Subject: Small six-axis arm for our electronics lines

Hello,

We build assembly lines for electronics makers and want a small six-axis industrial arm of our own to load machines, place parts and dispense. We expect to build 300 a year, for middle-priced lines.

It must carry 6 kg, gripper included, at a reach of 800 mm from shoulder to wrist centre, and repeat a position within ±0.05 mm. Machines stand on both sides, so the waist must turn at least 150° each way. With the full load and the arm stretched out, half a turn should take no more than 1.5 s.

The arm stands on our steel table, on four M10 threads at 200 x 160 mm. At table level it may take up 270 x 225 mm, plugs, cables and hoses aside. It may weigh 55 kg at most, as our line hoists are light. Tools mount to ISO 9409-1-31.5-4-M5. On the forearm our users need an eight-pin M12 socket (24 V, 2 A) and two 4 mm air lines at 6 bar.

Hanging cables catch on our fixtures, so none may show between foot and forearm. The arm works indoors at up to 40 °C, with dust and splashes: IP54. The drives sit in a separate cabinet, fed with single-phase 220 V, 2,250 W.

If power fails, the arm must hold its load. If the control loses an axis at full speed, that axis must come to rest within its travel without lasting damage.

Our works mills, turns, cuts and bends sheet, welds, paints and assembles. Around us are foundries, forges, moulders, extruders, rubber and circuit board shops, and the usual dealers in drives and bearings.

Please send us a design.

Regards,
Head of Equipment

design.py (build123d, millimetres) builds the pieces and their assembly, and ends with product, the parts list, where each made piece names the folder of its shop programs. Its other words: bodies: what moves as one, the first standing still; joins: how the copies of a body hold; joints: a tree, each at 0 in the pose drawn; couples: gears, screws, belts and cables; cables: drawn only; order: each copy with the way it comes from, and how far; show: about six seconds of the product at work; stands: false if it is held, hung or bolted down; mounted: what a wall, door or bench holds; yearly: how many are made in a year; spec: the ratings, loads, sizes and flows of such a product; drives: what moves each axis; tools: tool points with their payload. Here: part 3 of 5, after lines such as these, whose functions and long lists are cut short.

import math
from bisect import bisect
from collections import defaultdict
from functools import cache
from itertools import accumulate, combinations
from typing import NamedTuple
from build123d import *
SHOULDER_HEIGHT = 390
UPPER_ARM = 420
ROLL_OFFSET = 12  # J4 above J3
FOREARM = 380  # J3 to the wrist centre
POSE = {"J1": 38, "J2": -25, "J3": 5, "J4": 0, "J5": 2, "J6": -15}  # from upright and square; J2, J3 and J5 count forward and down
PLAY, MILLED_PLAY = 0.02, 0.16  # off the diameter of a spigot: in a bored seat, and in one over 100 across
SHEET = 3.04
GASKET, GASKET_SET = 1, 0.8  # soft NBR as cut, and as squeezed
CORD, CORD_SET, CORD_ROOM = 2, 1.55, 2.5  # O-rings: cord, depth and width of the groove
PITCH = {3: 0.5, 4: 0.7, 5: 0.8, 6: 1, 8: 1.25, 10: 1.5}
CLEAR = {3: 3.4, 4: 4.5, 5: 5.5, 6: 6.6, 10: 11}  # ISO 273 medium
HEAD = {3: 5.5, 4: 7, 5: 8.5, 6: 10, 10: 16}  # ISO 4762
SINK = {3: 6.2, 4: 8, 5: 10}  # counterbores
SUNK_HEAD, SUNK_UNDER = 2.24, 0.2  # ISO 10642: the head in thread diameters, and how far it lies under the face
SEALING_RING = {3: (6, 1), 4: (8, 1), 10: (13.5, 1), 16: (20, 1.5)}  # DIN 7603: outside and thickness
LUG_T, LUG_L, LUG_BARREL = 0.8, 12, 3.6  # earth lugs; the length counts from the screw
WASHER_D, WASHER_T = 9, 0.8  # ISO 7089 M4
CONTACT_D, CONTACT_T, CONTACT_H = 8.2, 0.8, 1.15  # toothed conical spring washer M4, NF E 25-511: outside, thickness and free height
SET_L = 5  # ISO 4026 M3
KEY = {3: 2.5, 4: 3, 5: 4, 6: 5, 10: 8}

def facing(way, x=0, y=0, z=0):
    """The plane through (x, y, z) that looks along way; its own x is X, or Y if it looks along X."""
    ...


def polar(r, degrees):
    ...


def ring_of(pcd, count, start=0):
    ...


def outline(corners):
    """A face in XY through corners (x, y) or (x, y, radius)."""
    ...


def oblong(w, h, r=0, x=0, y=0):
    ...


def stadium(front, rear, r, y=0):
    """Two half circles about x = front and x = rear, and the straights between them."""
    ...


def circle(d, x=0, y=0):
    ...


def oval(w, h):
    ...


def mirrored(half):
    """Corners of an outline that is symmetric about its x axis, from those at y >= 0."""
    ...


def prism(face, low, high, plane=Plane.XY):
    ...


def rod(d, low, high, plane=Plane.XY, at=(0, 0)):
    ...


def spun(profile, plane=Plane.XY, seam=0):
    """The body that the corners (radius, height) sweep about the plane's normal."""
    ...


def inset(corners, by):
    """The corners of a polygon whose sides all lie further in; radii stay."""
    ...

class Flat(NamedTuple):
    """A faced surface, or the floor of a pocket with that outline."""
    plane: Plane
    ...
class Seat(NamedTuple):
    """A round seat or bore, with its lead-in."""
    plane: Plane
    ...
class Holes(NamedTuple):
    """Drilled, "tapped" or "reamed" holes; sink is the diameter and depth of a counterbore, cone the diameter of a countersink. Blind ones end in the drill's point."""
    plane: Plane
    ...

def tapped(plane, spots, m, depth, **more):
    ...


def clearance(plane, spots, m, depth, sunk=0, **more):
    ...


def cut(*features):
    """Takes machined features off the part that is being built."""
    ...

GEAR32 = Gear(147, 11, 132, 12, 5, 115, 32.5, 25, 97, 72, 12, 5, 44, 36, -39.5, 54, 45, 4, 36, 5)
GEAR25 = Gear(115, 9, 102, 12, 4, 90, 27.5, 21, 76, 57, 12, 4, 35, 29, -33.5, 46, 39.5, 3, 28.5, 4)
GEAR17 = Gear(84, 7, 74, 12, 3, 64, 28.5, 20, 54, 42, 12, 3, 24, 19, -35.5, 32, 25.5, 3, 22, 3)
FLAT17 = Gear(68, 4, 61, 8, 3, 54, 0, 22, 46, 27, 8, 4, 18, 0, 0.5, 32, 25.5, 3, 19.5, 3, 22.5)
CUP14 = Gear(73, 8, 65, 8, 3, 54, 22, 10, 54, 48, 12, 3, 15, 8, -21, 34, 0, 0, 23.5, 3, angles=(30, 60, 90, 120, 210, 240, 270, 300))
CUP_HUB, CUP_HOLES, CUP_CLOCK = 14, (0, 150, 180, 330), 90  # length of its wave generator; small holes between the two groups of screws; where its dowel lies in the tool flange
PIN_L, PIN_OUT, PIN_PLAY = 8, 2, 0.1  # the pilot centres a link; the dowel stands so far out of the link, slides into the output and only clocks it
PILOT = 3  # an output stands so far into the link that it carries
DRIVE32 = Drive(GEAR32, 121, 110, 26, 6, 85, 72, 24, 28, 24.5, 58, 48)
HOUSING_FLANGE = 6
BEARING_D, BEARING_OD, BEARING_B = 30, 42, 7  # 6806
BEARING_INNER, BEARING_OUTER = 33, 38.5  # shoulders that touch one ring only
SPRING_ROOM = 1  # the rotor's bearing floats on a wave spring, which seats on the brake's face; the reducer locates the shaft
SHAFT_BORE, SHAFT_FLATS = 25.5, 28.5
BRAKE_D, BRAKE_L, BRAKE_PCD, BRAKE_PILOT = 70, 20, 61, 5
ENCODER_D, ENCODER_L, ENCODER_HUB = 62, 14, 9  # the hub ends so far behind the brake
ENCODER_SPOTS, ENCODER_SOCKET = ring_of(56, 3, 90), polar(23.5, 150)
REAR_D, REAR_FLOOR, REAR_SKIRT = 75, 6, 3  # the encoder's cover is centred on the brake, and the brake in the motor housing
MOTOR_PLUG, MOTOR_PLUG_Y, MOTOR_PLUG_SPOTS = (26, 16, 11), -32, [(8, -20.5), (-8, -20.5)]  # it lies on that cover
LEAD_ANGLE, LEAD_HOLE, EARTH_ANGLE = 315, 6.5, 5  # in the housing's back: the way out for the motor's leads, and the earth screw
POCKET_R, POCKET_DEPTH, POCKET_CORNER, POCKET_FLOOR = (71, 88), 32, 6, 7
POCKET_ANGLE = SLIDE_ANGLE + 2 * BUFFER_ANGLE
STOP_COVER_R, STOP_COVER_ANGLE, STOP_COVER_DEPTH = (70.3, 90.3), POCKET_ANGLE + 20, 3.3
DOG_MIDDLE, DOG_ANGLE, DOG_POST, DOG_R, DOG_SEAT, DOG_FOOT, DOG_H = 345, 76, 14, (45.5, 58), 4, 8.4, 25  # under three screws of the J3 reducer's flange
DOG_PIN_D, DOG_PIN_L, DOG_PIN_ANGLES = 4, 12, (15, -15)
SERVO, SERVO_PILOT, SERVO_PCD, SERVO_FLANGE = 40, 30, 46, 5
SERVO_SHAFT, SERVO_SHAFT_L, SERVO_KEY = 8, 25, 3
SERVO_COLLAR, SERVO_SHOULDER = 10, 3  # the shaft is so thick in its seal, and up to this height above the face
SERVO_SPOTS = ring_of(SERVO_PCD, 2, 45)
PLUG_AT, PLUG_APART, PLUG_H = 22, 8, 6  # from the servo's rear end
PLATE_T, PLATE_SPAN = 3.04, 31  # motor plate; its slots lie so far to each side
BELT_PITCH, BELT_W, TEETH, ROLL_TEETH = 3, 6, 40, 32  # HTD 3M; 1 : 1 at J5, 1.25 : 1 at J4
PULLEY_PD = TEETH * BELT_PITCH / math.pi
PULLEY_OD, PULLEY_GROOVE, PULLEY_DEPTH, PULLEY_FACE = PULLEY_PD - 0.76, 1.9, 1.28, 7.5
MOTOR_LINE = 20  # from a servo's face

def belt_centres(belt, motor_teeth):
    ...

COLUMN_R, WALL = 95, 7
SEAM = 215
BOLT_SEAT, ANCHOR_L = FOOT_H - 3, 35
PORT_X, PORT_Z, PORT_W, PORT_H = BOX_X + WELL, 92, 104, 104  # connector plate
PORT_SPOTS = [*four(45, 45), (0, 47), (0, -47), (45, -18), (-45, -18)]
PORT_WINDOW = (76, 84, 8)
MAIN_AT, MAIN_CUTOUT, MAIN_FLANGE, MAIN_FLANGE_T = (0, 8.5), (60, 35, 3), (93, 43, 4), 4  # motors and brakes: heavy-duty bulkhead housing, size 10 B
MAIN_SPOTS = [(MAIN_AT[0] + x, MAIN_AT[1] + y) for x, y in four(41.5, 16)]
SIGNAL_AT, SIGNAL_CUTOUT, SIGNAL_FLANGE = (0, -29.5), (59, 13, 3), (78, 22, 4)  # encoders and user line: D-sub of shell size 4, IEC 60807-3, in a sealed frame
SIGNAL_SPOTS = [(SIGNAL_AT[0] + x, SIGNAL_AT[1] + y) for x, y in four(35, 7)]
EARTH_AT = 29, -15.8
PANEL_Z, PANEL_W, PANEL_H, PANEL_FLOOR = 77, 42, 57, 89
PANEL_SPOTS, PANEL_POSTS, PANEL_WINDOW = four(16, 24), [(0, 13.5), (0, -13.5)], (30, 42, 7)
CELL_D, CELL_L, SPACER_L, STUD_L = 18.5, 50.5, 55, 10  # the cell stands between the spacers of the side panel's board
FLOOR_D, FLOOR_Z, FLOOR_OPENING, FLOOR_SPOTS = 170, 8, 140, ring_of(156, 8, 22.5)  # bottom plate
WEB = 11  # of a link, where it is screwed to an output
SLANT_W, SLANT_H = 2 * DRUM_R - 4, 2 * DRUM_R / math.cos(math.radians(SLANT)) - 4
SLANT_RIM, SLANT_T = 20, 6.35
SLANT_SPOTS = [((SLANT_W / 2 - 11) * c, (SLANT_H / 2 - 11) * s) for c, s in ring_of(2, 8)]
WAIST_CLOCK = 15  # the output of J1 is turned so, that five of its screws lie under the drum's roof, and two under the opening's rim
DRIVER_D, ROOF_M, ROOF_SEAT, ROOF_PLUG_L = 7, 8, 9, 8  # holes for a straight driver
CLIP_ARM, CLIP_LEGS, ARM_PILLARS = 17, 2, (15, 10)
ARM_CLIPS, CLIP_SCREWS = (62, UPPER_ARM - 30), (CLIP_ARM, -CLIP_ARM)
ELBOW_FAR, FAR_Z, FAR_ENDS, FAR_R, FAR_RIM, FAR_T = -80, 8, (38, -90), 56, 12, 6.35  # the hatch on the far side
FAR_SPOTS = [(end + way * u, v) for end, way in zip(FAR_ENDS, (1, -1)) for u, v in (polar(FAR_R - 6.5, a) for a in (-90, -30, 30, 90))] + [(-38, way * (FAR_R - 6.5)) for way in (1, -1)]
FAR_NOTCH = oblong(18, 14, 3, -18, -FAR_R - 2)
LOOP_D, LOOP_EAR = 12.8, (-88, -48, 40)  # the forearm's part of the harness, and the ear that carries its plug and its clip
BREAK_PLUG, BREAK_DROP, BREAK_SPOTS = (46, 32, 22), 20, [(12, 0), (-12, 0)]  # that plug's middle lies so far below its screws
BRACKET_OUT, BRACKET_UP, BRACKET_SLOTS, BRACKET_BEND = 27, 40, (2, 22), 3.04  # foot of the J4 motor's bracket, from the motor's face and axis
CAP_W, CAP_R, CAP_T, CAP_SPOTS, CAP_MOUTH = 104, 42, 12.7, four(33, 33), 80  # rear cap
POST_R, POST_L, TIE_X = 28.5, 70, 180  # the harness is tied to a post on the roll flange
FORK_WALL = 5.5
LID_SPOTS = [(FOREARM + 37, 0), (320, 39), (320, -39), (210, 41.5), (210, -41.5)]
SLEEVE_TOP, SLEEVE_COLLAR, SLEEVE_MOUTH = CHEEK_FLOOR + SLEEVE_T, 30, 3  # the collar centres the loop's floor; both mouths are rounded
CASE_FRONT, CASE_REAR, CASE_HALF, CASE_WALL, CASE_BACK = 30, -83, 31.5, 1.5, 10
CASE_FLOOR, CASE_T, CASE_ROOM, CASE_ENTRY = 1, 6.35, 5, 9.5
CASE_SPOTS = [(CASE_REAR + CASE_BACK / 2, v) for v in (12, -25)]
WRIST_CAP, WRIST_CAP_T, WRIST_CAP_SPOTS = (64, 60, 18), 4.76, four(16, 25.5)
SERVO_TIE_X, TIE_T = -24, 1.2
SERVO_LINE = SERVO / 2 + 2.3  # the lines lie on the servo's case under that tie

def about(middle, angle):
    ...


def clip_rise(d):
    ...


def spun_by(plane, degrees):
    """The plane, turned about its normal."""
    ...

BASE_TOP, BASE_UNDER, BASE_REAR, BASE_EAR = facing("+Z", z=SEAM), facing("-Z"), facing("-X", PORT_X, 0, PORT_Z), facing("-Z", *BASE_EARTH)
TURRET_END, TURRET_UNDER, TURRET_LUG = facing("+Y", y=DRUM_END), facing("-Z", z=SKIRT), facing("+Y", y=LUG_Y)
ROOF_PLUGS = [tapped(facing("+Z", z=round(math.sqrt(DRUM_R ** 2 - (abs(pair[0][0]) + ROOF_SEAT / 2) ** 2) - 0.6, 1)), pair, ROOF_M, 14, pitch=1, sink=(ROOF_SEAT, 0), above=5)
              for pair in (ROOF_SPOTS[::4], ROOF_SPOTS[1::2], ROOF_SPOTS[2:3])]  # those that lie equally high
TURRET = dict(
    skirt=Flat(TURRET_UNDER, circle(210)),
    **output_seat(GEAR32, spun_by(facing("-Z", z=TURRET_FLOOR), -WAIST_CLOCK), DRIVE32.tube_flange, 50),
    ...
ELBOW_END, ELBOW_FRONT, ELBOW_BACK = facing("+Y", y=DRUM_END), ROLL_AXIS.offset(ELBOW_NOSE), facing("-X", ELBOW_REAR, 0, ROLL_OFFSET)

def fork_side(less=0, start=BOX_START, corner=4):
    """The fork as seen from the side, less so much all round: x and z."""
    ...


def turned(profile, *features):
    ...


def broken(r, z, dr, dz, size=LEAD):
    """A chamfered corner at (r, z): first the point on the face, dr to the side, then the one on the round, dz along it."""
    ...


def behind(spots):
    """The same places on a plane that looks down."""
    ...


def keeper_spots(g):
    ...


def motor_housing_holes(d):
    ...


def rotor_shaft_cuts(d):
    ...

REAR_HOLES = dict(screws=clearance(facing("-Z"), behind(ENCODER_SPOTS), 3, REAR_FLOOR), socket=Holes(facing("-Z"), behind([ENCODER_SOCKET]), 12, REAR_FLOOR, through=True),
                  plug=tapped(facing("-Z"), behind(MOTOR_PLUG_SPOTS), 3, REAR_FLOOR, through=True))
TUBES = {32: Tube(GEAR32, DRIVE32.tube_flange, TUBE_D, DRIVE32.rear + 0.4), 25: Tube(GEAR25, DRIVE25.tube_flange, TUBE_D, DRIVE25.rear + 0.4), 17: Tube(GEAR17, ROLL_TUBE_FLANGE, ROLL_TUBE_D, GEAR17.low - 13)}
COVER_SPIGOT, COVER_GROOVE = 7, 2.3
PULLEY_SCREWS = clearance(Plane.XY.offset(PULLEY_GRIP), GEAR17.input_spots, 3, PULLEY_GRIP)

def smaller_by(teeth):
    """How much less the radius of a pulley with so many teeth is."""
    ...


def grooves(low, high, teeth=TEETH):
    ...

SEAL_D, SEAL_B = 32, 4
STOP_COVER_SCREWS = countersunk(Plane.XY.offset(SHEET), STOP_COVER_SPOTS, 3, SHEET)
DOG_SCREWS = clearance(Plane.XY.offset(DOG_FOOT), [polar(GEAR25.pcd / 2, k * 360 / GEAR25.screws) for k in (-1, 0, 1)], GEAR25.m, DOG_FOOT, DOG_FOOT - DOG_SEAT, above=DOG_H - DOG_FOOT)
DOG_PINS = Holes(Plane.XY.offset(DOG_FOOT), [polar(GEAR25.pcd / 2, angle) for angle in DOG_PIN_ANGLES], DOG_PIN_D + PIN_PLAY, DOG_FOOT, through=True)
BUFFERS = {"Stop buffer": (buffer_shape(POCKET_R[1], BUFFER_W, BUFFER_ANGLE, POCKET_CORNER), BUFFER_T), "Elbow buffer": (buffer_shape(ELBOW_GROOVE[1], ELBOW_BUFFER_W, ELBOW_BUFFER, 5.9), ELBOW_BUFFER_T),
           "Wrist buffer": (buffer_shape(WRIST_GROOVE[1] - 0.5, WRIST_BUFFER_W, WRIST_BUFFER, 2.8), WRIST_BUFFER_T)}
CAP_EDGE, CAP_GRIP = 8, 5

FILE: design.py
CAP_SCREWS = clearance(Plane.XY.offset(CAP_T), CAP_SPOTS, 4, CAP_T, CAP_T - CAP_GRIP)
CAP_HOLLOW = Seat(facing("-Z"), CAP_MOUTH - 2, CAP_T - 3.5, 0)


def make_elbow_rear_cap():
    with BuildPart() as cap:
        with BuildSketch():
            RectangleRounded(CAP_W, CAP_W, CAP_R)
        extrude(amount=CAP_T)
        fillet(cap.edges().group_by(Axis.Z)[-1], CAP_EDGE)
        cut(CAP_HOLLOW, CAP_SCREWS)
    return cap.part


WRIST_CAP_EDGE = 2
WRIST_CAP_SCREWS = clearance(Plane.XY.offset(WRIST_CAP_T), WRIST_CAP_SPOTS, 3, WRIST_CAP_T, 2.8)


def make_wrist_cover():
    with BuildPart() as cover:
        with BuildSketch():
            RectangleRounded(*WRIST_CAP)
        extrude(amount=WRIST_CAP_T)
        fillet(cover.edges().group_by(Axis.Z)[-1], WRIST_CAP_EDGE)
        cut(WRIST_CAP_SCREWS)
    return cover.part


CASE, CASE_SIDE = outline(mirrored([(CASE_FRONT, CASE_HALF, CASE_FRONT), (CASE_REAR, CASE_HALF)])), CASE_HALF - CASE_WALL
CASE_INSIDE = outline([*mirrored([(CASE_FRONT - CASE_WALL, CASE_SIDE, CASE_FRONT - CASE_WALL)]), (CASE_REAR + CASE_BACK, -CASE_SIDE, 16), (CASE_REAR + CASE_BACK, CASE_SIDE - CASE_ENTRY, 6),
                       (CASE_REAR - 5, CASE_SIDE - CASE_ENTRY, 4.2), (CASE_REAR - 5, CASE_SIDE, 4.2)])
CASE_HOLLOW = Flat(facing("-Z", z=CASE_ROOM), CASE_INSIDE.mirror(Plane.XZ), CASE_ROOM)
CASE_SCREWS = clearance(Plane.XY.offset(CASE_T), CASE_SPOTS, 3, CASE_T, 3.2)


def make_loop_cover():
    """Roof and rim of the case round J5: it keeps the lines off the cast cover."""
    with BuildPart() as cover:
        extrude(CASE, CASE_T)
        cut(CASE_HOLLOW, CASE_SCREWS)
    return cover.part


PANEL_T, PANEL_CORNER = COLUMN_R - PANEL_FLOOR, 4
PANEL_SCREWS = Holes(Plane.XY.offset(2.5), PANEL_SPOTS, CLEAR[3], 2.5, through=True, sink=(SINK[3], 0), above=4)
PANEL_POST_SCREWS = Holes(Plane.XY.offset(3.2), PANEL_POSTS, CLEAR[3], 3.2, through=True, sink=(8, 0), above=4)


def make_side_panel():
    with BuildPart() as panel:
        with BuildSketch():
            RectangleRounded(PANEL_W, PANEL_H, PANEL_CORNER)
        extrude(amount=PANEL_T + 1)
        add(rod(2 * COLUMN_R, -PANEL_H, PANEL_H, facing("+Y", z=-PANEL_FLOOR)), mode=Mode.INTERSECT)  # flush with the column
        cut(PANEL_SCREWS, PANEL_POST_SCREWS)
    return panel.part


# ---- sheet: an outline and what is cut out of it.
def holes_at(spots, d):
    return [circle(d, *spot) for spot in spots]


def flat_piece(shape, cutouts, thickness):
    with BuildPart() as piece:
        with BuildSketch():
            add(shape)
            add(cutouts, mode=Mode.SUBTRACT)
        extrude(amount=thickness)
    return piece.part


CONNECTOR_PLATE = oblong(PORT_W, PORT_H, 6), [*holes_at(PORT_SPOTS, CLEAR[4]), circle(4, *EARTH_AT), oblong(*MAIN_CUTOUT, *MAIN_AT), oblong(*SIGNAL_CUTOUT, *SIGNAL_AT)], SHEET
MAIN_THREADS, SIGNAL_THREADS = [tapped(Plane.XY.offset(SHEET), spots, m, SHEET, through=True) for spots, m in ((MAIN_SPOTS, 4), (SIGNAL_SPOTS, 3))]
BOTTOM_PLATE = circle(FLOOR_D), holes_at(FLOOR_SPOTS, CLEAR[4]), SHEET
LOOP_FLOOR = CASE, [circle(SLEEVE_COLLAR + 0.3), *holes_at(CASE_SPOTS, CLEAR[3])], CASE_FLOOR  # over the sleeve's screws and pin
MOTOR_PLATE = (outline([(x, y, 4) for x, y in mirrored([(21, 22), (9, PLATE_SPAN + 6.5), (-9, PLATE_SPAN + 6.5), (-21, 22)])]),
               [oblong(9, CLEAR[4], CLEAR[4] / 2, 0, side * PLATE_SPAN) for side in (1, -1)] + [circle(SERVO_PILOT + 0.3)], PLATE_T)
MOTOR_PLATE_HOLES = clearance(Plane.XY.offset(PLATE_T), SERVO_SPOTS, 4, PLATE_T)
BRACKET_FLAT = BRACKET_OUT - BRACKET_BEND  # where its bend begins
BRACKET_LEFT, BRACKET_RIGHT = -21, BRACKET_SLOTS[1] + 10
BRACKET_WEB = [(BRACKET_RIGHT, BRACKET_FLAT), (BRACKET_LEFT, BRACKET_FLAT), (BRACKET_LEFT, -21, 3), (12, -21, 4), (22, -10, 6), (BRACKET_RIGHT, 14, 8)]
BRACKET_FOOT = [(BRACKET_LEFT, PLATE_T + BRACKET_BEND), (BRACKET_RIGHT, PLATE_T + BRACKET_BEND), (BRACKET_RIGHT, BRACKET_UP + 7, 4), (BRACKET_SLOTS[0] - 10, BRACKET_UP + 7, 4), (BRACKET_LEFT, 14, 8)]
BRACKET_SLOT = 9
CONNECTOR_GASKET = oblong(PORT_W, PORT_H, 6), [oblong(*PORT_WINDOW), *holes_at(PORT_SPOTS + MAIN_SPOTS, CLEAR[4])], GASKET
SOCKET_GASKET = oblong(*MAIN_FLANGE, *MAIN_AT), [oblong(*MAIN_CUTOUT, *MAIN_AT), *holes_at(MAIN_SPOTS, CLEAR[4])], GASKET
SIGNAL_GASKET = oblong(*SIGNAL_FLANGE, *SIGNAL_AT), [oblong(*SIGNAL_CUTOUT, *SIGNAL_AT), *holes_at(SIGNAL_SPOTS, CLEAR[3])], GASKET
PANEL_GASKET = oblong(PANEL_W, PANEL_H, PANEL_CORNER), [oblong(*PANEL_WINDOW), *holes_at(PANEL_SPOTS, CLEAR[3])], GASKET
BOTTOM_GASKET = circle(FLOOR_D), [circle(FLOOR_OPENING + 2), *holes_at(FLOOR_SPOTS, CLEAR[4])], GASKET
TURRET_GASKET = oval(SLANT_W - 1, SLANT_H - 1), [oval(SLANT_W - 2 * SLANT_RIM, SLANT_H - 2 * SLANT_RIM), *holes_at(SLANT_SPOTS, CLEAR[4])], GASKET
FAR_GASKET = (stadium(*FAR_ENDS, FAR_R - 0.5) - FAR_NOTCH).face(), [stadium(*FAR_ENDS, FAR_R - FAR_RIM), *holes_at(FAR_SPOTS, CLEAR[4])], GASKET
CAP_GASKET = oblong(CAP_W - 1, CAP_W - 1, CAP_R), [circle(CAP_MOUTH), *holes_at(CAP_SPOTS, CLEAR[4])], GASKET
WRIST_GASKET = oblong(WRIST_CAP[0] - 1, WRIST_CAP[1] - 1, WRIST_CAP[2]), [oblong(54, 43, 10), *holes_at(WRIST_CAP_SPOTS, CLEAR[3])], GASKET
FOREARM_GASKET = fork_side(0.3, corner=4), [(fork_side(FORK_WALL, corner=8) - holes_at(LID_SPOTS, 10)).face(), *holes_at(LID_SPOTS, CLEAR[3])], GASKET


def make_connector_plate():
    with BuildPart() as plate:
        add(flat_piece(*CONNECTOR_PLATE))
        cut(MAIN_THREADS, SIGNAL_THREADS)
    return plate.part


def make_bottom_plate():
    return flat_piece(*BOTTOM_PLATE)


def make_loop_floor():
    return flat_piece(*LOOP_FLOOR)


def make_motor_plate():
    with BuildPart() as plate:
        add(flat_piece(*MOTOR_PLATE))
        cut(MOTOR_PLATE_HOLES)
    return plate.part


def make_motor_bracket():
    with BuildPart() as bracket:
        add(flat_piece(outline(BRACKET_WEB), [circle(SERVO_PILOT + 0.3)], PLATE_T))
        with BuildSketch(Plane.YZ.offset(BRACKET_LEFT)):
            with Locations((BRACKET_FLAT, PLATE_T + BRACKET_BEND)):
                Circle(PLATE_T + BRACKET_BEND)
                Circle(BRACKET_BEND, mode=Mode.SUBTRACT)
                Rectangle(20, 20, align=(Align.MIN, Align.MAX), mode=Mode.INTERSECT)
        extrude(amount=BRACKET_RIGHT - BRACKET_LEFT)
        with BuildSketch(Plane.XZ.offset(-BRACKET_OUT)):
            add(outline(BRACKET_FOOT))
            with Locations(*((x, BRACKET_UP) for x in BRACKET_SLOTS)):
                SlotOverall(BRACKET_SLOT, CLEAR[4], mode=Mode.SUBTRACT)
        extrude(amount=-PLATE_T)
        cut(MOTOR_PLATE_HOLES)
    return bracket.part


def make_elbow_gasket():
    return flat_piece(*FAR_GASKET)


def make_connector_gasket():
    return flat_piece(*CONNECTOR_GASKET)


def make_socket_gasket():
    return flat_piece(*SOCKET_GASKET)


def make_signal_gasket():
    return flat_piece(*SIGNAL_GASKET)


def make_panel_gasket():
    return flat_piece(*PANEL_GASKET)


def make_bottom_gasket():
    return flat_piece(*BOTTOM_GASKET)


def make_turret_gasket():
    return flat_piece(*TURRET_GASKET)


def make_rear_cap_gasket():
    return flat_piece(*CAP_GASKET)


def make_wrist_gasket():
    return flat_piece(*WRIST_GASKET)


def make_forearm_gasket():
    return flat_piece(*FOREARM_GASKET)


# ---- the board, bare.
BATTERY_BOARD, BOARD_HOLE, BOARD_T = (26, 38, 3), 3.2, 1.6


def make_battery_board():
    return flat_piece(oblong(*BATTERY_BOARD), holes_at(PANEL_POSTS, BOARD_HOLE), BOARD_T)


# ---- bought units, by their outside.
def thread_holes(plane, spots, m, depth):
    return tapped(plane, spots, m, depth, through=True)


def output_threads(g):
    return thread_holes(Plane.XY.offset(g.top), g.output_spots, g.out_m, 5 if g is CUP14 else 2 * g.out_m)


def input_threads(g):
    return thread_holes(facing("-Z", z=g.low), g.input_spots, g.in_m, max(5.6, 1.6 * g.in_m))


def pin_socket(g):
    return Holes(Plane.XY.offset(g.top), [(g.pin_r, 0)], g.pin + PIN_PLAY, PIN_OUT + 1, through=True)


def flange_holes(g):
    return clearance(Plane.XY.offset(g.flange), g.flange_spots, g.m, g.flange)


def keeper_holes(g):
    return clearance(Plane.XY.offset(g.flange), keeper_spots(g), 3, g.flange, g.flange - 5)


DOG_SOCKETS = Holes(spun_by(Plane.XY.offset(GEAR25.flange), DOG_MIDDLE), DOG_PINS.spots, DOG_PIN_D, DOG_PIN_L / 2, through=True)


def make_hollow_gear_housing(g):
    body, race, lid = (g.body - PLAY) / 2, g.output / 2 + 0.45, g.top - PILOT - 1
    return turned([*broken(body, -g.depth, -1, 1, 0.8), (body, 0), *broken(g.od / 2, 0, -1, 1), *broken(g.od / 2, g.flange, -1, -1)[::-1], (body, g.flange), *broken(body, lid, -1, -1, 0.8)[::-1], (race, lid), (race, 2),
                   (g.shaft / 2 + 0.45, 2), (g.shaft / 2 + 0.45, -g.depth)], flange_holes(g), *([] if g is GEAR17 else [keeper_holes(g)]), *([DOG_SOCKETS] if g is GEAR25 else []))


def make_hollow_gear_output(g):
    r = (g.output - PLAY) / 2
    return turned([(g.shaft / 2 + 0.45, 2.3), (r, 2.3), *broken(r, g.top, -1, -1)[::-1], (g.shaft / 2 + 0.45, g.top)], output_threads(g), pin_socket(g))


def make_hollow_gear_input(g):
    r, neck = (g.input - PLAY) / 2, -g.depth - 0.4
    return turned([(g.bore / 2, g.low), *broken(r, g.low, -1, 1), (r, neck), (g.shaft / 2, neck),
                   *broken(g.shaft / 2, g.top + 1, -1, -1)[::-1], (g.bore / 2, g.top + 1)], input_threads(g))


def make_flat_gear_housing(g=FLAT17):
    body, lid = (g.body - PLAY) / 2, g.top - PILOT
    return turned([(22, 0), *broken(g.od / 2, 0, -1, 1), (g.od / 2, g.flange), (body, g.flange), *broken(body, lid, -1, -1, 0.8)[::-1], (g.output / 2 + 0.45, lid), (g.output / 2 + 0.45, 10), (g.input / 2 + 0.45, 10), (g.input / 2 + 0.45, 3), (22, 3)], flange_holes(g))


def make_flat_gear_output(g=FLAT17):
    r = (g.output - PLAY) / 2
    return turned([(0, 10.3), (r, 10.3), *broken(r, g.top, -1, -1)[::-1], (0, g.top)], output_threads(g), pin_socket(g))


def make_flat_gear_input(g=FLAT17):
    r = (g.input - PLAY) / 2
    return turned([(0, g.low), *broken(r, g.low, -1, 1), (r, 9.9), (0, 9.9)], input_threads(g))


def make_cup_gear_housing(g=CUP14):
    body = (g.body - PLAY) / 2
    return turned([*broken(body, -g.depth, -1, 1, 0.8), (body, 0), *broken(g.od / 2, 0, -1, 1), *broken(g.od / 2, g.flange, -1, -1, 1)[::-1], (body + 0.45, g.flange), (body + 0.45, 3.1), (23.45, 3.1), (23.45, -4.4), (19, -4.4), (19, -14), (18, -14), (18, -g.depth)],
                  flange_holes(g), Holes(Plane.XY.offset(g.flange), [polar(g.pcd / 2, angle) for angle in CUP_HOLES], 2.5, 5))


def make_cup_gear_output(g=CUP14):
    """The output flange with the flexspline on it."""
    r = (g.output - PLAY) / 2
    return turned([(0, -1), (17.1, -1), (17.1, g.low), (17.7, g.low), (17.7, -4), (23, -4), (23, 3.5), (r, 3.5), *broken(r, g.top, -1, -1)[::-1], (0, g.top)], output_threads(g), pin_socket(g))


def keyed_bore(low, high, play=0):
    return [rod(SERVO_SHAFT + play, low, high), prism(oblong(2 * 1.4 + 2, SERVO_KEY, 0, SERVO_SHAFT / 2 - 1), low, high)]


def make_cup_gear_wave_generator(g=CUP14):
    with BuildPart() as plug:
        add(spun([(0, g.low), (g.input / 2 - 0.2, g.low), (g.input / 2 - 0.2, g.low + 6), (g.shaft / 2, g.low + 6), (g.shaft / 2, g.low + CUP_HUB), (0, g.low + CUP_HUB)]))
        add(keyed_bore(g.low, 0, PLAY), mode=Mode.SUBTRACT)
    return plug.part


def make_stator(d):
    with BuildPart() as stack:
        add(spun([(d.air / 2, 0), *broken(d.stator / 2, 0, -1, 1, 0.3), (d.stator / 2, d.stack), (d.air / 2, d.stack)]))
        with Locations((0, 0, d.stack / 2)), PolarLocations(d.air / 2, d.slots, 180 / d.slots):
            Box(2.4, 1.2, d.stack, mode=Mode.SUBTRACT)  # slot mouths
    return stack.part


def make_windings(d):
    inner, outer = d.air / 2 + 1.5, d.stator / 2 - 3
    with BuildPart() as windings:
        for root, way in ((0, -1), (d.stack, 1)):
            add(spun([(inner, root), (outer, root), (outer, root + way * d.winding, 2), (inner, root + way * d.winding, 2)]))
    return windings.part


def make_rotor(d):
    outer = d.air / 2 - 0.6
    with BuildPart() as rotor:
        add(spun([(outer, -2), (outer, d.stack + 2), *broken(d.rotor / 2, d.stack + 2, 1, -1), (d.rotor / 2, -2)]))
        with Locations((0, 0, d.stack / 2)), PolarLocations(outer, d.poles, 180 / d.poles):
            Box(5, 0.5, d.stack + 4, mode=Mode.SUBTRACT)  # between the magnets
    return rotor.part


BRAKE_THREADS = thread_holes(facing("-Z", z=-BRAKE_L), behind(ENCODER_SPOTS), 3, 7)
BRAKE_HOLES = clearance(facing("-Z", z=-BRAKE_L), ring_of(BRAKE_PCD, 3, 90), 3, BRAKE_L, 3.2)


def make_brake():
    r, bore = (BRAKE_D - PLAY) / 2, 18
    return turned([(bore, 0), *broken(r, 0, -1, -1, 0.3), (r, -2), (r - 1, -2), (r - 1, -7), (r, -7), *broken(r, -BRAKE_L, -1, 1)[::-1], (bore, -BRAKE_L), (bore, -5), (26.5, -5), (26.5, -2), (bore, -2)], BRAKE_HOLES, BRAKE_THREADS)


def flatted_bore(low, high):
    return prism((circle(BEARING_D + PLAY) & oblong(40, SHAFT_FLATS)).face(), low, high)


def make_brake_disc():
    hub = SPRING_ROOM
    with BuildPart() as disc:
        add(spun([(0, -BRAKE_L - 0.5), (17, -BRAKE_L - 0.5), (17, -4.8), (26, -4.8), (26, -2.2), (17, -2.2), (BEARING_INNER / 2, hub), (0, hub)]))
        add([flatted_bore(-BRAKE_L - 1, 0), rod(BEARING_D + PLAY, -0.5, hub)], mode=Mode.SUBTRACT)
    return disc.part


def make_encoder_stator():
    """A screened ring that reads the whole rim of its rotor, with its keyed plug; z = 0 is on the brake."""
    r, room = (ENCODER_D - PLAY) / 2, -ENCODER_HUB - 0.6
    with BuildPart() as stator:
        add(turned([(25, 0), (r, 0), *broken(r, -ENCODER_L, -1, 1)[::-1], (16, -ENCODER_L), (16, room), (25, room)], clearance(Plane.XY, ENCODER_SPOTS, 3, ENCODER_L)))
        add(prism(oblong(8, 6, 1, *ENCODER_SOCKET), -ENCODER_L - REAR_FLOOR - 4, -ENCODER_L))
    return stator.part


ENCODER_SET = thread_holes(facing("+Y", 0, 21, -4), [(0, 0)], 3, 6.5)  # its screw bears on a flat of the shaft


def make_encoder_rotor():
    bore, disc = (BEARING_D + PLAY) / 2, 1.5 - ENCODER_HUB
    return turned([(bore, -0.5), (21, -0.5), (21, disc), (24, disc), (24, -ENCODER_HUB), (bore, -ENCODER_HUB)], ENCODER_SET)


def make_bearing_outer():
    """With its balls, cage and seals as one ring"""
    return turned([(17, BEARING_B - 2.2), (16.3, BEARING_B - 2.9), (16.3, 2.9), (17, 2.2), (17, 0.6), (19, 0.6), (19, 0), *broken(BEARING_OD / 2, 0, -1, 1, 0.3), *broken(BEARING_OD / 2, BEARING_B, -1, -1, 0.3)[::-1], (19, BEARING_B), (19, BEARING_B - 0.6), (17, BEARING_B - 0.6)])


def make_bearing_inner():
    return turned([*broken(BEARING_D / 2, 0, 1, 1, 0.3)[::-1], (16.9, 0), (16.9, 2.25), (16.27, 2.88), (16.27, BEARING_B - 2.88), (16.9, BEARING_B - 2.25), (16.9, BEARING_B), *broken(BEARING_D / 2, BEARING_B, 1, -1, 0.3)])


SPRING_T, SPRING_H = 0.5, SPRING_ROOM + 0.2  # drawn a little higher than its room


def make_wave_spring():
    rims = [Edge.make_spline([(*polar(r, a), (SPRING_H - SPRING_T) * math.sin(math.radians(1.5 * a)) ** 2) for a in range(0, 360, 15)], periodic=True) for r in (18, 20.8)]
    return Solid.extrude(Face.make_surface_from_curves(*rims), (0, 0, SPRING_T))


def make_shaft_seal():
    r, out = SEAL_D / 2, BEARING_OD / 2
    return turned([(r, 1), (r + 1.5, 0.3), (r + 2, 2.5), (out - 1.2, 2.5), (out - 1.2, 0), *broken(out, 0, -1, 1), (out, SEAL_B), (r + 0.8, SEAL_B)])


def make_o_ring(bore):
    return Solid.make_torus((bore + CORD) / 2, CORD / 2)


def make_servo(length):
    """Case with stator, brake and encoder; its face on z = 0."""
    half, pilot = SERVO / 2, (SERVO_PILOT - PLAY) / 2
    with BuildPart() as case:
        with BuildSketch():
            Rectangle(SERVO, SERVO)
            chamfer(vertices(), 2.5)
        extrude(amount=-length)
        for z in (-SERVO_FLANGE - 1, 42 - length, 16 - length):  # joints of stator, brake and encoder cap
            add(prism(oblong(44, 44) - oblong(SERVO - 1, SERVO - 1), z - 0.6, z), mode=Mode.SUBTRACT)
        add([prism(oblong(12, 12, 3.9, math.copysign(half - 1.65, x), math.copysign(half - 1.65, y)), -length, -SERVO_FLANGE) for x, y in SERVO_SPOTS], mode=Mode.SUBTRACT)  # room for the screws
        add(spun([(0, 0), (pilot, 0), *broken(pilot, 2.5, -1, -1)[::-1], (0, 2.5)]))
        add([prism(oblong(PLUG_H + 2, 10, 1, half + PLUG_H / 2 - 1, side * (PLUG_APART - 1)), PLUG_AT - length - 7, PLUG_AT - length + 7) for side in (1, -1)])  # keyed plugs: power with brake, encoder
        cut(clearance(Plane.XY, SERVO_SPOTS, 4, SERVO_FLANGE))
        add(spun([(0, 12 - length), (4.1, 12 - length), (4.1, 44 - length), (9.5, 44 - length), (9.5, -10), (SERVO_COLLAR / 2 + 0.1, -10), (SERVO_COLLAR / 2 + 0.1, 3), (0, 3)]), mode=Mode.SUBTRACT)
    return case.part


SERVO_END = thread_holes(Plane.XY.offset(SERVO_SHAFT_L), [(0, 0)], 3, 7)


def make_servo_rotor(length):
    r = SERVO_SHAFT / 2
    with BuildPart() as rotor:
        add(spun([(0, 12.3 - length), (r, 12.3 - length), (r, 44.5 - length), (9, 44.5 - length), (9, -10.5), (SERVO_COLLAR / 2, -10.5), (SERVO_COLLAR / 2, SERVO_SHOULDER), (r, SERVO_SHOULDER),
                  *broken(r, SERVO_SHAFT_L, -1, -1)[::-1], (0, SERVO_SHAFT_L)]))
        add(prism(oblong(SERVO_KEY, SERVO_KEY, 0, r - 0.3), 9.5, 23))  # DIN 6885 key 3 x 3
        cut(SERVO_END)
    return rotor.part


PULLEY_HUB = MOTOR_LINE - PULLEY_FACE / 2 - 7.5
PULLEY_SET = thread_holes(facing("+Y", 0, 10, PULLEY_HUB + 3.25), [(0, 0)], 3, 6.5)


def make_motor_pulley(teeth):
    low, high, r = MOTOR_LINE - PULLEY_FACE / 2, MOTOR_LINE + PULLEY_FACE / 2, PULLEY_OD / 2 - smaller_by(teeth)
    with BuildPart() as pulley:
        add(spun([(0, PULLEY_HUB), (10, PULLEY_HUB), (10, low - 1), (r + 2.3, low - 1), (r + 2.3, low), (r, low), (r, high), (r + 2.3, high), (r + 2.3, high + 1), (0, high + 1)], seam=-90))
        add([*grooves(low, high, teeth), *keyed_bore(0, 30)], mode=Mode.SUBTRACT)
        cut(PULLEY_SET)
    return pulley.part


def make_belt(teeth, motor_teeth):
    """Round the driven pulley at the origin, and the motor's on the x axis."""
    big, run, length = PULLEY_PD / 2, belt_centres(teeth, motor_teeth), teeth * BELT_PITCH
    small, lean = big - smaller_by(motor_teeth), math.asin(smaller_by(motor_teeth) / run)
    leaves, straight = big * (math.pi / 2 + lean), run * math.cos(lean)

    def at(s, h):
        """So far along the pitch line from behind the driven pulley, and so far outside it."""
        side, s = (1, s) if s <= length / 2 else (-1, length - s)
        if s > leaves + straight:
            x, y = polar(small + h, math.degrees((length / 2 - s) / small))
            return run + x, side * y
        (x, y), beyond = polar(big + h, 180 - math.degrees(min(s, leaves) / big)), max(s - leaves, 0)
        return x + beyond * math.cos(lean), side * (y - beyond * math.sin(lean))

    tooth, back = [(-0.9, -0.38), (-0.5, -1.45), (0.5, -1.45), (0.9, -0.38)], 0.8
    first, last = at(leaves, back), at(leaves + straight, back)
    with BuildPart() as belt:
        with BuildSketch(Plane.XY.offset(-BELT_W / 2)):
            with BuildLine():
                for end, crown in ((first, at(0, back)), (last, at(length / 2, back))):
                    ThreePointArc(end, crown, *behind([end]))
                Line(first, last)
                Line(*behind([first, last]))
            make_face()
            Polygon(*[at((k + 0.5) * BELT_PITCH + u, h) for k in range(teeth) for u, h in tooth][::-1], align=None, mode=Mode.SUBTRACT)
        extrude(amount=BELT_W)
    return belt.part


def hexagon(across, low, high):
    return prism(outline(ring_of(across / math.cos(math.pi / 6), 6)), low, high)


def make_screw(m, length, standard):
    """With a cap head (ISO4762), a button head (ISO7380) or a countersunk one (ISO10642)."""
    r, tip = m / 2, 0.7 * PITCH[m]
    high, key, deep, head = {"ISO4762": (m, KEY[m], 0.55 * m, [(r, 0), (HEAD[m] / 2, 0), *broken(HEAD[m] / 2, m, -1, -1, 0.1 * m)[::-1]]),
                             "ISO7380": (0.55 * m, KEY[m] - 0.5, 0.3 * m, [(r, 0), (0.95 * m, 0), (0.95 * m, 0.1 * m), (0.75 * m, 0.38 * m), (0.42 * m, 0.55 * m)]),
                             "ISO10642": (0, KEY[m] - 0.5, 0.44 * m, [(r, r - SUNK_HEAD * r), (SUNK_HEAD * r, 0)])}[standard]
    with BuildPart() as screw:
        add(spun([(0, -length), *broken(r, -length, -1, 1, tip), *head, (0, high)]))
        add(hexagon(key, high - deep, high), mode=Mode.SUBTRACT)
    return screw.part


def make_set_screw():
    with BuildPart() as screw:
        add(rod(3, -SET_L, 0))
        add(hexagon(1.5, -2, 0), mode=Mode.SUBTRACT)
    return screw.part


def make_nut(m, across, high):
    with BuildPart() as nut:
        add(hexagon(across, 0, high))
        add(rod(m, 0, high), mode=Mode.SUBTRACT)
    return nut.part


def make_sealing_ring(m):
    od, thickness = SEALING_RING[m]
    return flat_piece(circle(od), [circle(m + 0.2)], thickness)


def make_washer():
    return flat_piece(circle(WASHER_D), [circle(4.3)], WASHER_T)


def make_contact_washer():
    """Drawn free; its screw or nut presses it flat."""
    return turned([(2.05, CONTACT_H - CONTACT_T), (CONTACT_D / 2, 0), (CONTACT_D / 2, CONTACT_T), (2.05, CONTACT_H)])


def make_clinch_stud():
    return turned([(0, 0), (2, 0), *broken(2, STUD_L, -1, -1)[::-1], (0, STUD_L)])


def make_dowel(d, length=PIN_L):
    return turned([(0, 0), *broken(d / 2, 0, -1, 1, 0.4), *broken(d / 2, length, -1, -1, 0.4)[::-1], (0, length)])


def make_pillar(m, length, stud=0):
    with BuildPart() as pillar:
        add(hexagon(HEAD[m], 0, length))
        if stud:
            add(rod(m, -stud, 0))
        add(rod(m, 2 if stud else 0, length), mode=Mode.SUBTRACT)
    return pillar.part


def make_roof_plug():
    """Its taper is drawn straight"""
    with BuildPart() as plug:
        add(spun([(0, -ROOF_PLUG_L), *broken(ROOF_M / 2, -ROOF_PLUG_L, -1, 1, 0.7), (ROOF_M / 2, 0), (0, 0)]))
        add(hexagon(4, -4, 0), mode=Mode.SUBTRACT)
    return plug.part


def make_screw_plug():
    with BuildPart() as plug:
        add(spun([(0, -8), *broken(5, -8, -1, 1, 0.7), (5, -1.5), (4.2, -1.5), (4.2, 0), (7, 0), *broken(7, 3, -1, -1)[::-1], (0, 3)]))
        add(hexagon(5, -2, 3), mode=Mode.SUBTRACT)
    return plug.part


def make_lead_bush():
    return turned([(2.1, -8), *broken(LEAD_HOLE / 2 + 0.1, -8, -1, 1), (LEAD_HOLE / 2 + 0.1, 0), (4.2, 0), (4.2, 1.5), (2.1, 1.5)])


def make_plug_pair(size, y, spots, m, ways):
    """Mated in-line plugs, side by side on a holder with a screw strip; the lines run along x, and ways are the widths of the plugs. Each pair is one body"""
    (length, width, height), strip = size, HEAD[m] + 1.5
    with BuildPart() as pair:
        add([prism(oblong(length, width, 1, 0, y), 0, height - 2), prism(oblong(length, strip, 1, 0, spots[0][1]), 0, CLIP_LEGS)])
        add(prism(oblong(length - 2, abs(y - spots[0][1]), 0, 0, (y + spots[0][1]) / 2), 0, CLIP_LEGS))
        for edge, way in zip(accumulate(ways, initial=y + width / 2 * math.copysign(1, -y)), ways):
            add(prism(oblong(length / 2, abs(way) / 2, 0, 0, edge + way / 2), height - 2, height))  # thumb latch
        add([rod(CLEAR[m], 0, CLIP_LEGS, at=spot) for spot in spots], mode=Mode.SUBTRACT)
    return pair.part


def make_motor_plug():
    return make_plug_pair(MOTOR_PLUG, -MOTOR_PLUG_Y, behind(MOTOR_PLUG_SPOTS), 3, (10, 6))


def make_harness_plug():
    return make_plug_pair(BREAK_PLUG, -BREAK_DROP, BREAK_SPOTS, 4, (-10, -10, -12))


def make_earth_lug():
    with BuildPart() as lug:
        with BuildSketch():
            Circle(4)
            Rectangle(LUG_L - 4, 3, align=(Align.MIN, Align.CENTER))
            Circle(2.15, mode=Mode.SUBTRACT)
        extrude(amount=LUG_T)
        add(rod(LUG_BARREL, LUG_L - 6, LUG_L, facing("+X", z=LUG_BARREL / 2 + 0.1)))
    return lug.part

MAIN_HIGH, MAIN_DEPTH = 27, 24  # of the housing, and of the strain relief behind its flange


def make_main_socket():
    """Housing, keyed pin modules, strain relief and the lever that locks the hood down on its seal, as one body"""
    (w, h, r), half, at = MAIN_CUTOUT, MAIN_FLANGE[1] / 2, Plane((*MAIN_AT, 0))
    with BuildPart() as socket:
        add([prism(oblong(*MAIN_FLANGE), 0, MAIN_FLANGE_T, at), prism(oblong(70, 2 * half, 5), 0, MAIN_HIGH, at), prism(oblong(w - 2, h - 1, r), -MAIN_DEPTH, 0, at)])
        add(prism(outline([(29, 16, 2), (-29, 16, 2), (-29, -12, 2), (-25, -16, 2), (29, -16, 2)]), 14, MAIN_HIGH, at), mode=Mode.SUBTRACT)
        add([rod(2.5, 14, 23, at, (6 * i - 22, 6.5 * k - 9.75)) for i in range(5) for k in range(4)])  # phases
        add(prism(oblong(1.5, 32, 0, 8), 14, 24, at))  # the wall between the modules
        add([rod(1.6, 14, 23, at, (4.5 * i + 14, 6.5 * k - 9.75)) for i in range(3) for k in range(4)])  # brakes
        for side in (1, -1):
            add(rod(6, 34, 37, facing("+X" if side > 0 else "-X", *MAIN_AT, 13)))  # pivot
            add(prism(outline([(-5, 8, 4), (-5, MAIN_HIGH + 1, 3), (8, MAIN_HIGH + 1, 3), (half + 10, 20, 3), (half + 10, 12, 3)]), side * 36.4 - 0.6, side * 36.4 + 0.6, facing("+X", *MAIN_AT)))
        add(rod(6, -36.4, 36.4, facing("+X", MAIN_AT[0], MAIN_AT[1] + half + 6, 16)))  # the lever's handle
        cut(clearance(Plane.XY.offset(MAIN_FLANGE_T), MAIN_SPOTS, 4, MAIN_FLANGE_T))
    return socket.part


SIGNAL_DEPTH = 16  # of the strain relief behind its flange


def make_signal_socket():
    """Frame, shell, pins, strain relief and the two posts that the hood is screwed to, as one body"""
    (w, h, r), at, top = SIGNAL_CUTOUT, Plane((*SIGNAL_AT, 0)), MAIN_FLANGE_T + 6
    shell = [(28.1, -4.2, 2.5), (26.6, 4.2, 2.5), (-26.6, 4.2, 2.5), (-28.1, -4.2, 2.5)]
    with BuildPart() as socket:
        add([prism(oblong(*SIGNAL_FLANGE), 0, MAIN_FLANGE_T, at), prism(oblong(w - 2, h - 1, r), -SIGNAL_DEPTH, 0, at), prism(outline(inset(shell, -0.6)), 0, top, at)])
        add(prism(outline(shell), MAIN_FLANGE_T, top, at), mode=Mode.SUBTRACT)
        add([rod(0.8, MAIN_FLANGE_T, top - 1, at, (2.4 * (i - (count - 1) / 2), y)) for count, y in ((21, -2), (20, 0), (21, 2)) for i in range(count)])
        with Locations(at), GridLocations(63.5, 0, 2, 1):
            add(hexagon(4.75, MAIN_FLANGE_T, top))
            add(rod(2.3, MAIN_FLANGE_T, top), mode=Mode.SUBTRACT)
        cut(clearance(Plane.XY.offset(MAIN_FLANGE_T), SIGNAL_SPOTS, 3, MAIN_FLANGE_T))
    return socket.part


def make_relief_valve():
    """Shut, with its poppet and spring as part of the body"""
    with BuildPart() as valve:
        add([rod(16, -10, 0), hexagon(18, 0, 4), rod(17, 4, 10)])
        add([rod(8, -10, 2), spun([(6, 4), (9, 4), (9, 6), (6, 6)])], mode=Mode.SUBTRACT)
    return valve.part


def make_air_union():
    with BuildPart() as union:
        add([rod(10, -12, 0), rod(8.5, -20, -12), hexagon(12, 0, 2), rod(8, 2, 3)])
        add(spun([(0, -20), (2.05, -20), (2.05, -10), (1.25, -10), (1.25, -7), (2.05, -7), (2.05, 3), (0, 3)]), mode=Mode.SUBTRACT)
    return union.part


def make_user_socket():
    with BuildPart() as socket:
        add([rod(16, -9, 0), rod(9, -12, -9), hexagon(18, 0, 4), rod(12, 4, 13)])
    return socket.part


def make_socket_cap():
    return turned([(6, 0), (8, 0), (8, 4), (9, 4), *broken(9, 12, -1, -1, 1)[::-1], (0, 12), (0, 9), (6, 9)])


def make_clip(d, screws):
    """A cushioned clamp, as drawn tight: what it holds runs along y, and its screws stand at these x."""
    with BuildPart() as clip:
        with BuildSketch(Plane.XZ):
            with Locations((0, clip_rise(d))):
                Circle(clip_rise(d) - 0.2)
            with Locations(*((x / 2 + math.copysign(2.5, x), CLIP_LEGS / 2) for x in screws)):
                Rectangle(CLIP_ARM + 5, CLIP_LEGS)
            with Locations((0, clip_rise(d))):
                Circle(d / 2, mode=Mode.SUBTRACT)
        extrude(amount=6, both=True)
        add([rod(CLEAR[4], 0, CLIP_LEGS, at=(x, 0)) for x in screws], mode=Mode.SUBTRACT)
    return clip.part


TIED_R = POST_R - (HEAD[4] + LOOP_D) / 2  # of the bundle beside its post


def make_tie(loop, head):
    """Drawn tight round these corners."""
    with BuildPart() as tie:
        with BuildSketch(Plane.XY.offset(-1.8)):
            add(outline(loop))
            offset(amount=TIE_T)
            add(outline(loop), mode=Mode.SUBTRACT)
        extrude(amount=3.6)
        add(prism(head, -3, 3))
    return tie.part


def make_cable_tie():
    """Round the bundle and a flat of the post."""
    corner = HEAD[4] / math.sqrt(3)
    return make_tie(mirrored([(TIED_R - LOOP_D / 2, LOOP_D / 2, LOOP_D / 2), (TIED_R + 1, LOOP_D / 2, 3), (POST_R, corner), (POST_R + HEAD[4] / 2, corner / 2)]), oblong(6, 4, 1, TIED_R - 1, -LOOP_D / 2 - 2.5))


def make_servo_tie():
    """Round the J6 servo and its two lines; the head lies between the lines."""
    half = SERVO / 2
    return make_tie(mirrored([(SERVO_LINE + 2, 9, 2), (half, half - 2.5), (half - 2.5, half), (2.5 - half, half), (-half, half - 2.5)]), oblong(3.5, 5, 1, SERVO_LINE + 1.5))


CELL_Y = PANEL_POSTS[0][1] - (HEAD[3] + CELL_D) / 2  # it lies against a flat of one spacer


def make_battery_tie():
    post, corner, r = PANEL_POSTS[0][1], HEAD[3] / math.sqrt(3), CELL_D / 2
    half = [(CELL_Y - r, r, r), (CELL_Y + 4.5, r, r), (post + HEAD[3] / 2, corner / 2 + 0.4)]
    return make_tie([(y, x, *rest) for x, y, *rest in mirrored(half)], oblong(3.5, 6, 1, -r - 2.4, CELL_Y - 1))


def make_battery():
    return turned([(0, -CELL_L / 2), *broken(CELL_D / 2, -CELL_L / 2, -1, 1), *broken(CELL_D / 2, CELL_L / 2, -1, -1)[::-1], (0, CELL_L / 2)])


# ---- where everything stands, on which body, and in which order it goes in
AT_BASE = Pos(0, 0, ANCHOR_L - BOLT_SEAT) * Rot(0, 0, 180)  # the sole lies on a steel table; z = 0 is at the tips of the anchor bolts in it
AT_TURRET = AT_BASE * Rot(0, 0, POSE["J1"]) * Pos(0, 0, SHOULDER_HEIGHT)
AT_ARM = AT_TURRET * Rot(0, POSE["J2"], 0)
AT_ELBOW = AT_ARM * Pos(0, 0, UPPER_ARM) * Rot(0, POSE["J3"], 0)
AT_FOREARM = AT_ELBOW * Pos(0, 0, ROLL_OFFSET) * Rot(POSE["J4"], 0, 0)
AT_WRIST = AT_FOREARM * Pos(FOREARM, 0, 0) * Rot(0, POSE["J5"], 0)
AT_FLANGE = AT_WRIST * Rot(POSE["J6"], 0, 0)
FLIP, UP, DOWN = Rot(180, 0, 0), (0, 0, 1), (0, 0, -1)

PLACES, BODIES, JOINS, SCREWS, LUGS = defaultdict(list), defaultdict(list, base=[]), [], {}, {}


def on(frame, plane):
    return frame * Location(plane)


def high(frame, z):
    return frame * Pos(0, 0, z)


def point(frame, *at):
    return [round(v, 3) for v in (frame * Pos(*at)).position]


def heading(frame, way=UP):
    return [round(v, 6) for v in (frame * Pos(*way)).position - frame.position]


def copy(piece, body, place):
    PLACES[piece].append(place)
    BODIES[body].append(name := f"{piece}-{len(PLACES[piece])}")
    return name


def put(steps, names, frame=None, way=UP, travel=40, way_out=()):
    """One step of assembly: the copies come in from that way of the frame. way_out: further moves, for what stands in a hollow."""
    move = {"path": [[round(travel * v, 3) for v in heading(frame, way)], *way_out]} if way_out else {"from": heading(frame, way), "travel": travel} if frame else {}
    steps.append({"put": [names] if isinstance(names, str) else names, **move})
    return names


def aside(steps, name, group, frame, way=UP, travel=100):
    steps.append({"group": name, "steps": group})
    put(steps, "@" + name, frame, way, travel)


def screw(steps, body, frame, heads, m, length, kind="Screw", way_out=()):
    piece = f"{kind} M{m}x{length}"
    SCREWS[piece] = (m, length, "ISO7380" if "button" in kind.lower() else "ISO10642" if "Countersunk" in kind else "ISO4762")
    return put(steps, [copy(piece, body, frame * head) for head in heads], frame * heads[0], UP, length + 1, [heading(frame, move) for move in way_out])


def far_ends(holes, depth):
    """Where heads bear that sit at the other end of these holes."""
    return [place * FLIP for place in holes.places(-depth)]


def dowelled(steps, piece, body, place, *outputs):
    """A link, with a dowel for each output (gear, frame) that it sits on. They are pressed in on the bench, so that no press force passes a reducer's bearing."""
    link = put(steps, copy(piece, body, place))
    for g, frame in outputs:
        JOINS.append([put(steps, copy(f"Dowel {g.pin}", body, frame * Pos(g.pin_r, 0, g.top - PIN_OUT)), frame, DOWN, 10), link, "press"])
    return link


def gear_unit(name, bodies, frames):
    return [copy(f"{name} {part}", body, frame) for part, body, frame in zip(("housing", "output", "input"), bodies, frames)]


EARTH_WASHERS = {"Washer M4": LUG_T, "Contact washer": LUG_T + WASHER_T + (CONTACT_T - CONTACT_H) / 2}
EARTH_STACK = LUG_T + WASHER_T + CONTACT_T


def earth_lug(steps, name, body, place):
    """A lug on bare metal, which points along the place's x; a plain washer spares it, and a toothed spring washer keeps the pressure on and locks screw or nut."""
    for piece, z in {"Earth lug": 0, **EARTH_WASHERS}.items():
        put(steps, copy(piece, body, high(place, z)), place, UP, 12)
    LUGS[name] = body, place


def earth_screw(steps, name, body, place):
    """Such a lug under a screw that holds nothing else."""
    earth_lug(steps, name, body, place)
    screw(steps, body, place, [Pos(0, 0, EARTH_STACK)], 4, 10, "Bright screw")


def cartridge(axis, d, size, fixed, moved, frame, moved_frame):
    """Reducer, frameless motor, brake and encoder of one main axis, built on the bench."""
    g, rotor, steps, holes = d.gear, f"{axis} rotor", [], motor_housing_holes(d)
    housing, output, shaft_in = put(steps, gear_unit(f"{axis} reducer", (fixed, moved, rotor), (frame, moved_frame, frame)))
    at_stack, at_encoder, at_rear, group = high(frame, d.stack_top - d.stack), high(frame, d.brake_end), high(frame, d.rear), []
    shaft = put(group, copy(f"Rotor shaft {size}", rotor, frame))
    magnets = put(group, copy(f"Motor rotor {size}", rotor, at_stack), frame, DOWN, 80)
    aside(steps, f"{axis} rotor on its shaft", group, frame, DOWN, 20)
    screw(steps, rotor, frame, far_ends(rotor_shaft_cuts(d)["screws"], d.hub), g.in_m, 30)
    outer, inner = put(steps, [copy("Bearing outer ring", fixed, high(frame, d.bearing)), copy("Bearing inner ring", rotor, high(frame, d.bearing))], frame, DOWN, 45)
    put(steps, copy(f"O-ring {g.body}", fixed, high(frame, -CORD_SET / 2)), frame, DOWN, 120)
    group = []
    case = put(group, copy(f"Motor housing {size}", fixed, frame))
    stator, windings = put(group, [copy(f"Motor stator {size}", fixed, at_stack), copy(f"Motor windings {size}", fixed, at_stack)], frame, UP, 70)
    bush = put(group, copy("Lead bush", fixed, frame * holes["leads"].heads()[0]), frame, DOWN, 12)
    earth_screw(group, axis, fixed, frame * holes["earth"].heads()[0] * Rot(0, 0, 100 - EARTH_ANGLE))
    aside(steps, f"{axis} stator in its housing", group, frame, DOWN, 120)
    screw(steps, fixed, frame, keeper_holes(g).heads(), 3, 10)
    put(steps, copy("Wave spring", fixed, high(frame, d.bearing - (SPRING_ROOM + SPRING_H) / 2)), frame, DOWN, 40)
    put(steps, [copy("Brake", fixed, high(frame, d.back)), copy("Brake disc", rotor, high(frame, d.back))], frame, DOWN, 40)
    screw(steps, fixed, high(frame, d.back), BRAKE_HOLES.heads(), 3, 25)
    put(steps, copy("Encoder rotor", rotor, at_encoder), frame, DOWN, 15)
    place = at_encoder * ENCODER_SET.heads(SHAFT_FLATS / 2 - PLAY / 2 + SET_L - ENCODER_SET.plane.origin.Y)[0]
    put(steps, copy("Set screw", rotor, place), place, UP, 10)
    group = []
    cover = put(group, copy("Encoder cover", fixed, at_rear))
    guide = put(group, copy("Tube guide", fixed, at_rear), frame, DOWN, 10)
    put(group, copy("Encoder stator", fixed, at_encoder), frame, UP, 30)
    aside(steps, f"{axis} encoder in its cover", group, frame, DOWN, 20)
    screw(steps, fixed, at_rear, REAR_HOLES["screws"].heads(), 3, 25)
    put(steps, copy("Motor plug", fixed, at_rear * FLIP), frame, DOWN, 15)
    screw(steps, fixed, at_rear, REAR_HOLES["plug"].heads(CLIP_LEGS), 3, 6)
    JOINS.extend([[magnets, shaft, "glue"], [stator, case, "glue"], [inner, shaft, "press"], [bush, case, "press"], [guide, cover, "press"]])
    UNITS[axis] = dict(motor=[stator, magnets], mesh=[shaft_in, output], frame=frame)
    return steps


def cable_tube(steps, axis, size, body, frame):
    group = []
    flange = put(group, copy(f"Tube flange {size}", body, frame))
    tube = put(group, copy(f"Cable tube {size}", body, frame), frame, DOWN, 15)
    JOINS.append([tube, flange, "press"])
    aside(steps, f"{axis} cable tube", group, frame, UP, math.ceil(TUBES[size].high - TUBES[size].low))
    return tube


def bolt_in(steps, axis, d, size, fixed, moved, frame, moved_frame, dog=False):
    g = d.gear
    heads, length = flange_holes(g).heads(), {5: 30, 4: 25}[g.m]
    aside(steps, f"{axis} cartridge", cartridge(axis, d, size, fixed, moved, frame, moved_frame), frame, UP, 140)
    if dog:
        at_dog = high(frame, g.flange) * Rot(0, 0, DOG_MIDDLE)
        JOINS.extend([pin, f"{axis} reducer housing-1", "press"] for pin in put(steps, [copy("Dog pin", fixed, frame * place) for place in DOG_SOCKETS.places(-DOG_SOCKETS.depth)], frame, UP, 20))
        put(steps, copy("Stop dog", fixed, at_dog), frame, UP, 25)
        screw(steps, fixed, at_dog, DOG_SCREWS.heads(), g.m, 30)
        heads = [head for head in heads if math.dist(tuple(head.position)[:2], polar(g.pcd / 2, DOG_MIDDLE)) > g.pcd / 3]
    screw(steps, fixed, frame, heads, g.m, length)
    cable_tube(steps, axis, size, moved, moved_frame)


def buffers(steps, piece, body, casting, floor, ends):
    """One at each end of a stop's groove, glued by its rounded end only, so that the rest can shorten."""
    places = floor * Rot(0, 0, ends[0]), high(floor, BUFFERS[piece][1]) * Rot(0, 0, ends[1]) * FLIP
    JOINS.extend([name, casting, "glue"] for name in put(steps, [copy(piece, body, place) for place in places], floor, UP, 35))


def buffered_stop(steps, body, casting, face):
    put(steps, copy("Stop slide", body, face), face, UP, POCKET_DEPTH + 5)
    buffers(steps, "Stop buffer", body, casting, high(face, -POCKET_DEPTH), about(0, POCKET_ANGLE))
    put(steps, copy("Stop cover", body, high(face, -STOP_COVER_DEPTH)), face, UP, 25)
    screw(steps, body, high(face, -STOP_COVER_DEPTH), STOP_COVER_SCREWS.heads(), 3, 10, "Countersunk screw")


def clip(steps, piece, body, place, pillar=0, way_out=()):
    moves = [heading(place, move) for move in way_out]
    if pillar:
        put(steps, [copy(f"Pillar {pillar}", body, place * Pos(x, 0, 0)) for x in CLIP_SCREWS], place, UP, 10, moves)
    put(steps, copy(piece, body, high(place, pillar)), place, UP, 10, moves)
    screw(steps, body, place, [Pos(x, 0, pillar + CLIP_LEGS) for x in CLIP_SCREWS], 4, 8, way_out=way_out)


def belt_motor(axis, fixed, frame, plate, servo="Servo", pulley="Motor pulley"):
    """A servo with its plate and pulley, built on the bench."""
    steps, rotor = [], f"{axis} rotor"
    case, shaft = put(steps, [copy(f"{servo} motor", fixed, frame), copy(f"{servo} rotor", rotor, frame)])
    put(steps, copy(plate, fixed, frame), frame, UP, 30)
    screw(steps, fixed, frame, far_ends(MOTOR_PLATE_HOLES, PLATE_T + SERVO_FLANGE), 4, 12)
    put(steps, [copy("Nut M4", fixed, frame * place) for place in MOTOR_PLATE_HOLES.heads()], frame, UP, 10)
    pulley = put(steps, copy(pulley, rotor, frame), frame, UP, 25)
    place = frame * PULLEY_SET.heads(-1)[0]
    put(steps, copy("Set screw", rotor, place), place, UP, 8)
    UNITS[axis] = dict(motor=[case, shaft], pulley=pulley, motor_frame=frame)
    return steps


def clamp_slots(steps, body, frame, holes, length):
    """The screws that hold a belt's tension, on washers that bridge the slots."""
    seats = holes.heads(PLATE_T)
    put(steps, [copy("Washer M4", body, frame * seat) for seat in seats], frame * seats[0], UP, 10)
    screw(steps, body, frame, holes.heads(PLATE_T + WASHER_T), 4, length)


def driven_pulley(steps, axis, frame):
    pulley = put(steps, copy("Driven pulley", f"{axis} input", frame), frame, UP, 15)
    screw(steps, f"{axis} input", frame, PULLEY_SCREWS.heads(), 3, 10)
    return pulley


def covered(steps, body, frame, piece, gasket, heads, m, length, kind="Screw", place=None, rings=False):
    """A gasket on the face at frame, a cover on it, and its screws."""
    lifted = high(frame, GASKET_SET)
    put(steps, copy(gasket, body, high(frame, (GASKET_SET - GASKET) / 2)), frame, UP, 20)
    if isinstance(piece, str):
        put(steps, copy(piece, body, place or lifted), frame, UP, 30)
    else:
        aside(steps, *piece, frame, UP, 75)
    screw(steps, body, place or lifted, sealed(steps, body, lifted, heads, m) if rings else heads, m, length, kind)


def sealed(steps, body, frame, heads, m):
    """Sealing rings under heads whose holes lead inside; gives where the heads then bear."""
    put(steps, [copy(f"Sealing ring {m}", body, frame * head) for head in heads], frame * heads[0], UP, 10)
    return [high(head, SEALING_RING[m][1]) for head in heads]


def round_cover(steps, body, frame, piece, mouth, holes):
    group = []
    put(group, copy(piece, body, frame))
    group.append({"put": [copy(f"O-ring {mouth - 4}", body, high(frame, -COVER_GROOVE - CORD_ROOM / 2))], "in_place": "opened"})
    aside(steps, piece + " with its ring", group, frame, UP, 20)
    screw(steps, body, frame, holes.heads(), 4, 10, "Bright screw")


# The harness is pulled in with bare crimp contacts, which then latch into their plugs, before its ties, its clips, the J6 drive and the covers go on; cables are no steps of the order
# Belts are laid on slack, and tensioned by the motor's slots ("wound"); O-rings are stretched over their spigots ("opened")
# Screws (but for the earth screws, which their spring washers lock), pillars and fittings are set with sealing threadlocker, and the faces that seat a drive or a link with flange sealant; neither is drawn or listed as a join
UNITS, ORDER = {}, []

# waist
AT_J1 = high(AT_BASE, SEAM + HOUSING_FLANGE)
J1_OUT = AT_J1 * Rot(0, 0, POSE["J1"] + WAIST_CLOCK)
buffered_stop(ORDER, "base", put(ORDER, copy("Base", "base", AT_BASE)), on(AT_BASE, BASE_TOP))
bolt_in(ORDER, "J1", DRIVE32, 32, "base", "turret", AT_J1, J1_OUT)
turret = dowelled(bench := [], "Turret", "turret", AT_TURRET, (GEAR32, J1_OUT))
aside(ORDER, "turret with its dowel", bench, AT_TURRET, UP, 50)
screw(ORDER, "turret", AT_TURRET, far_ends(TURRET["screws"], WEB), 5, 20, way_out=[(0, 0, 120), (0, -160, 0)])  # set through the opening, and driven from above
put(ORDER, [copy("Roof plug", "turret", AT_TURRET * head) for holes in ROOF_PLUGS for head in holes.heads()], AT_TURRET, UP, 15)

# shoulder
AT_J2, J2_OUT = [on(frame, TURRET_END.offset(HOUSING_FLANGE)) for frame in (AT_TURRET, AT_ARM)]
AT_J3, J3_OUT = [on(frame, ELBOW_END.offset(HOUSING_FLANGE)) for frame in (AT_ELBOW, high(AT_ARM, UPPER_ARM))]
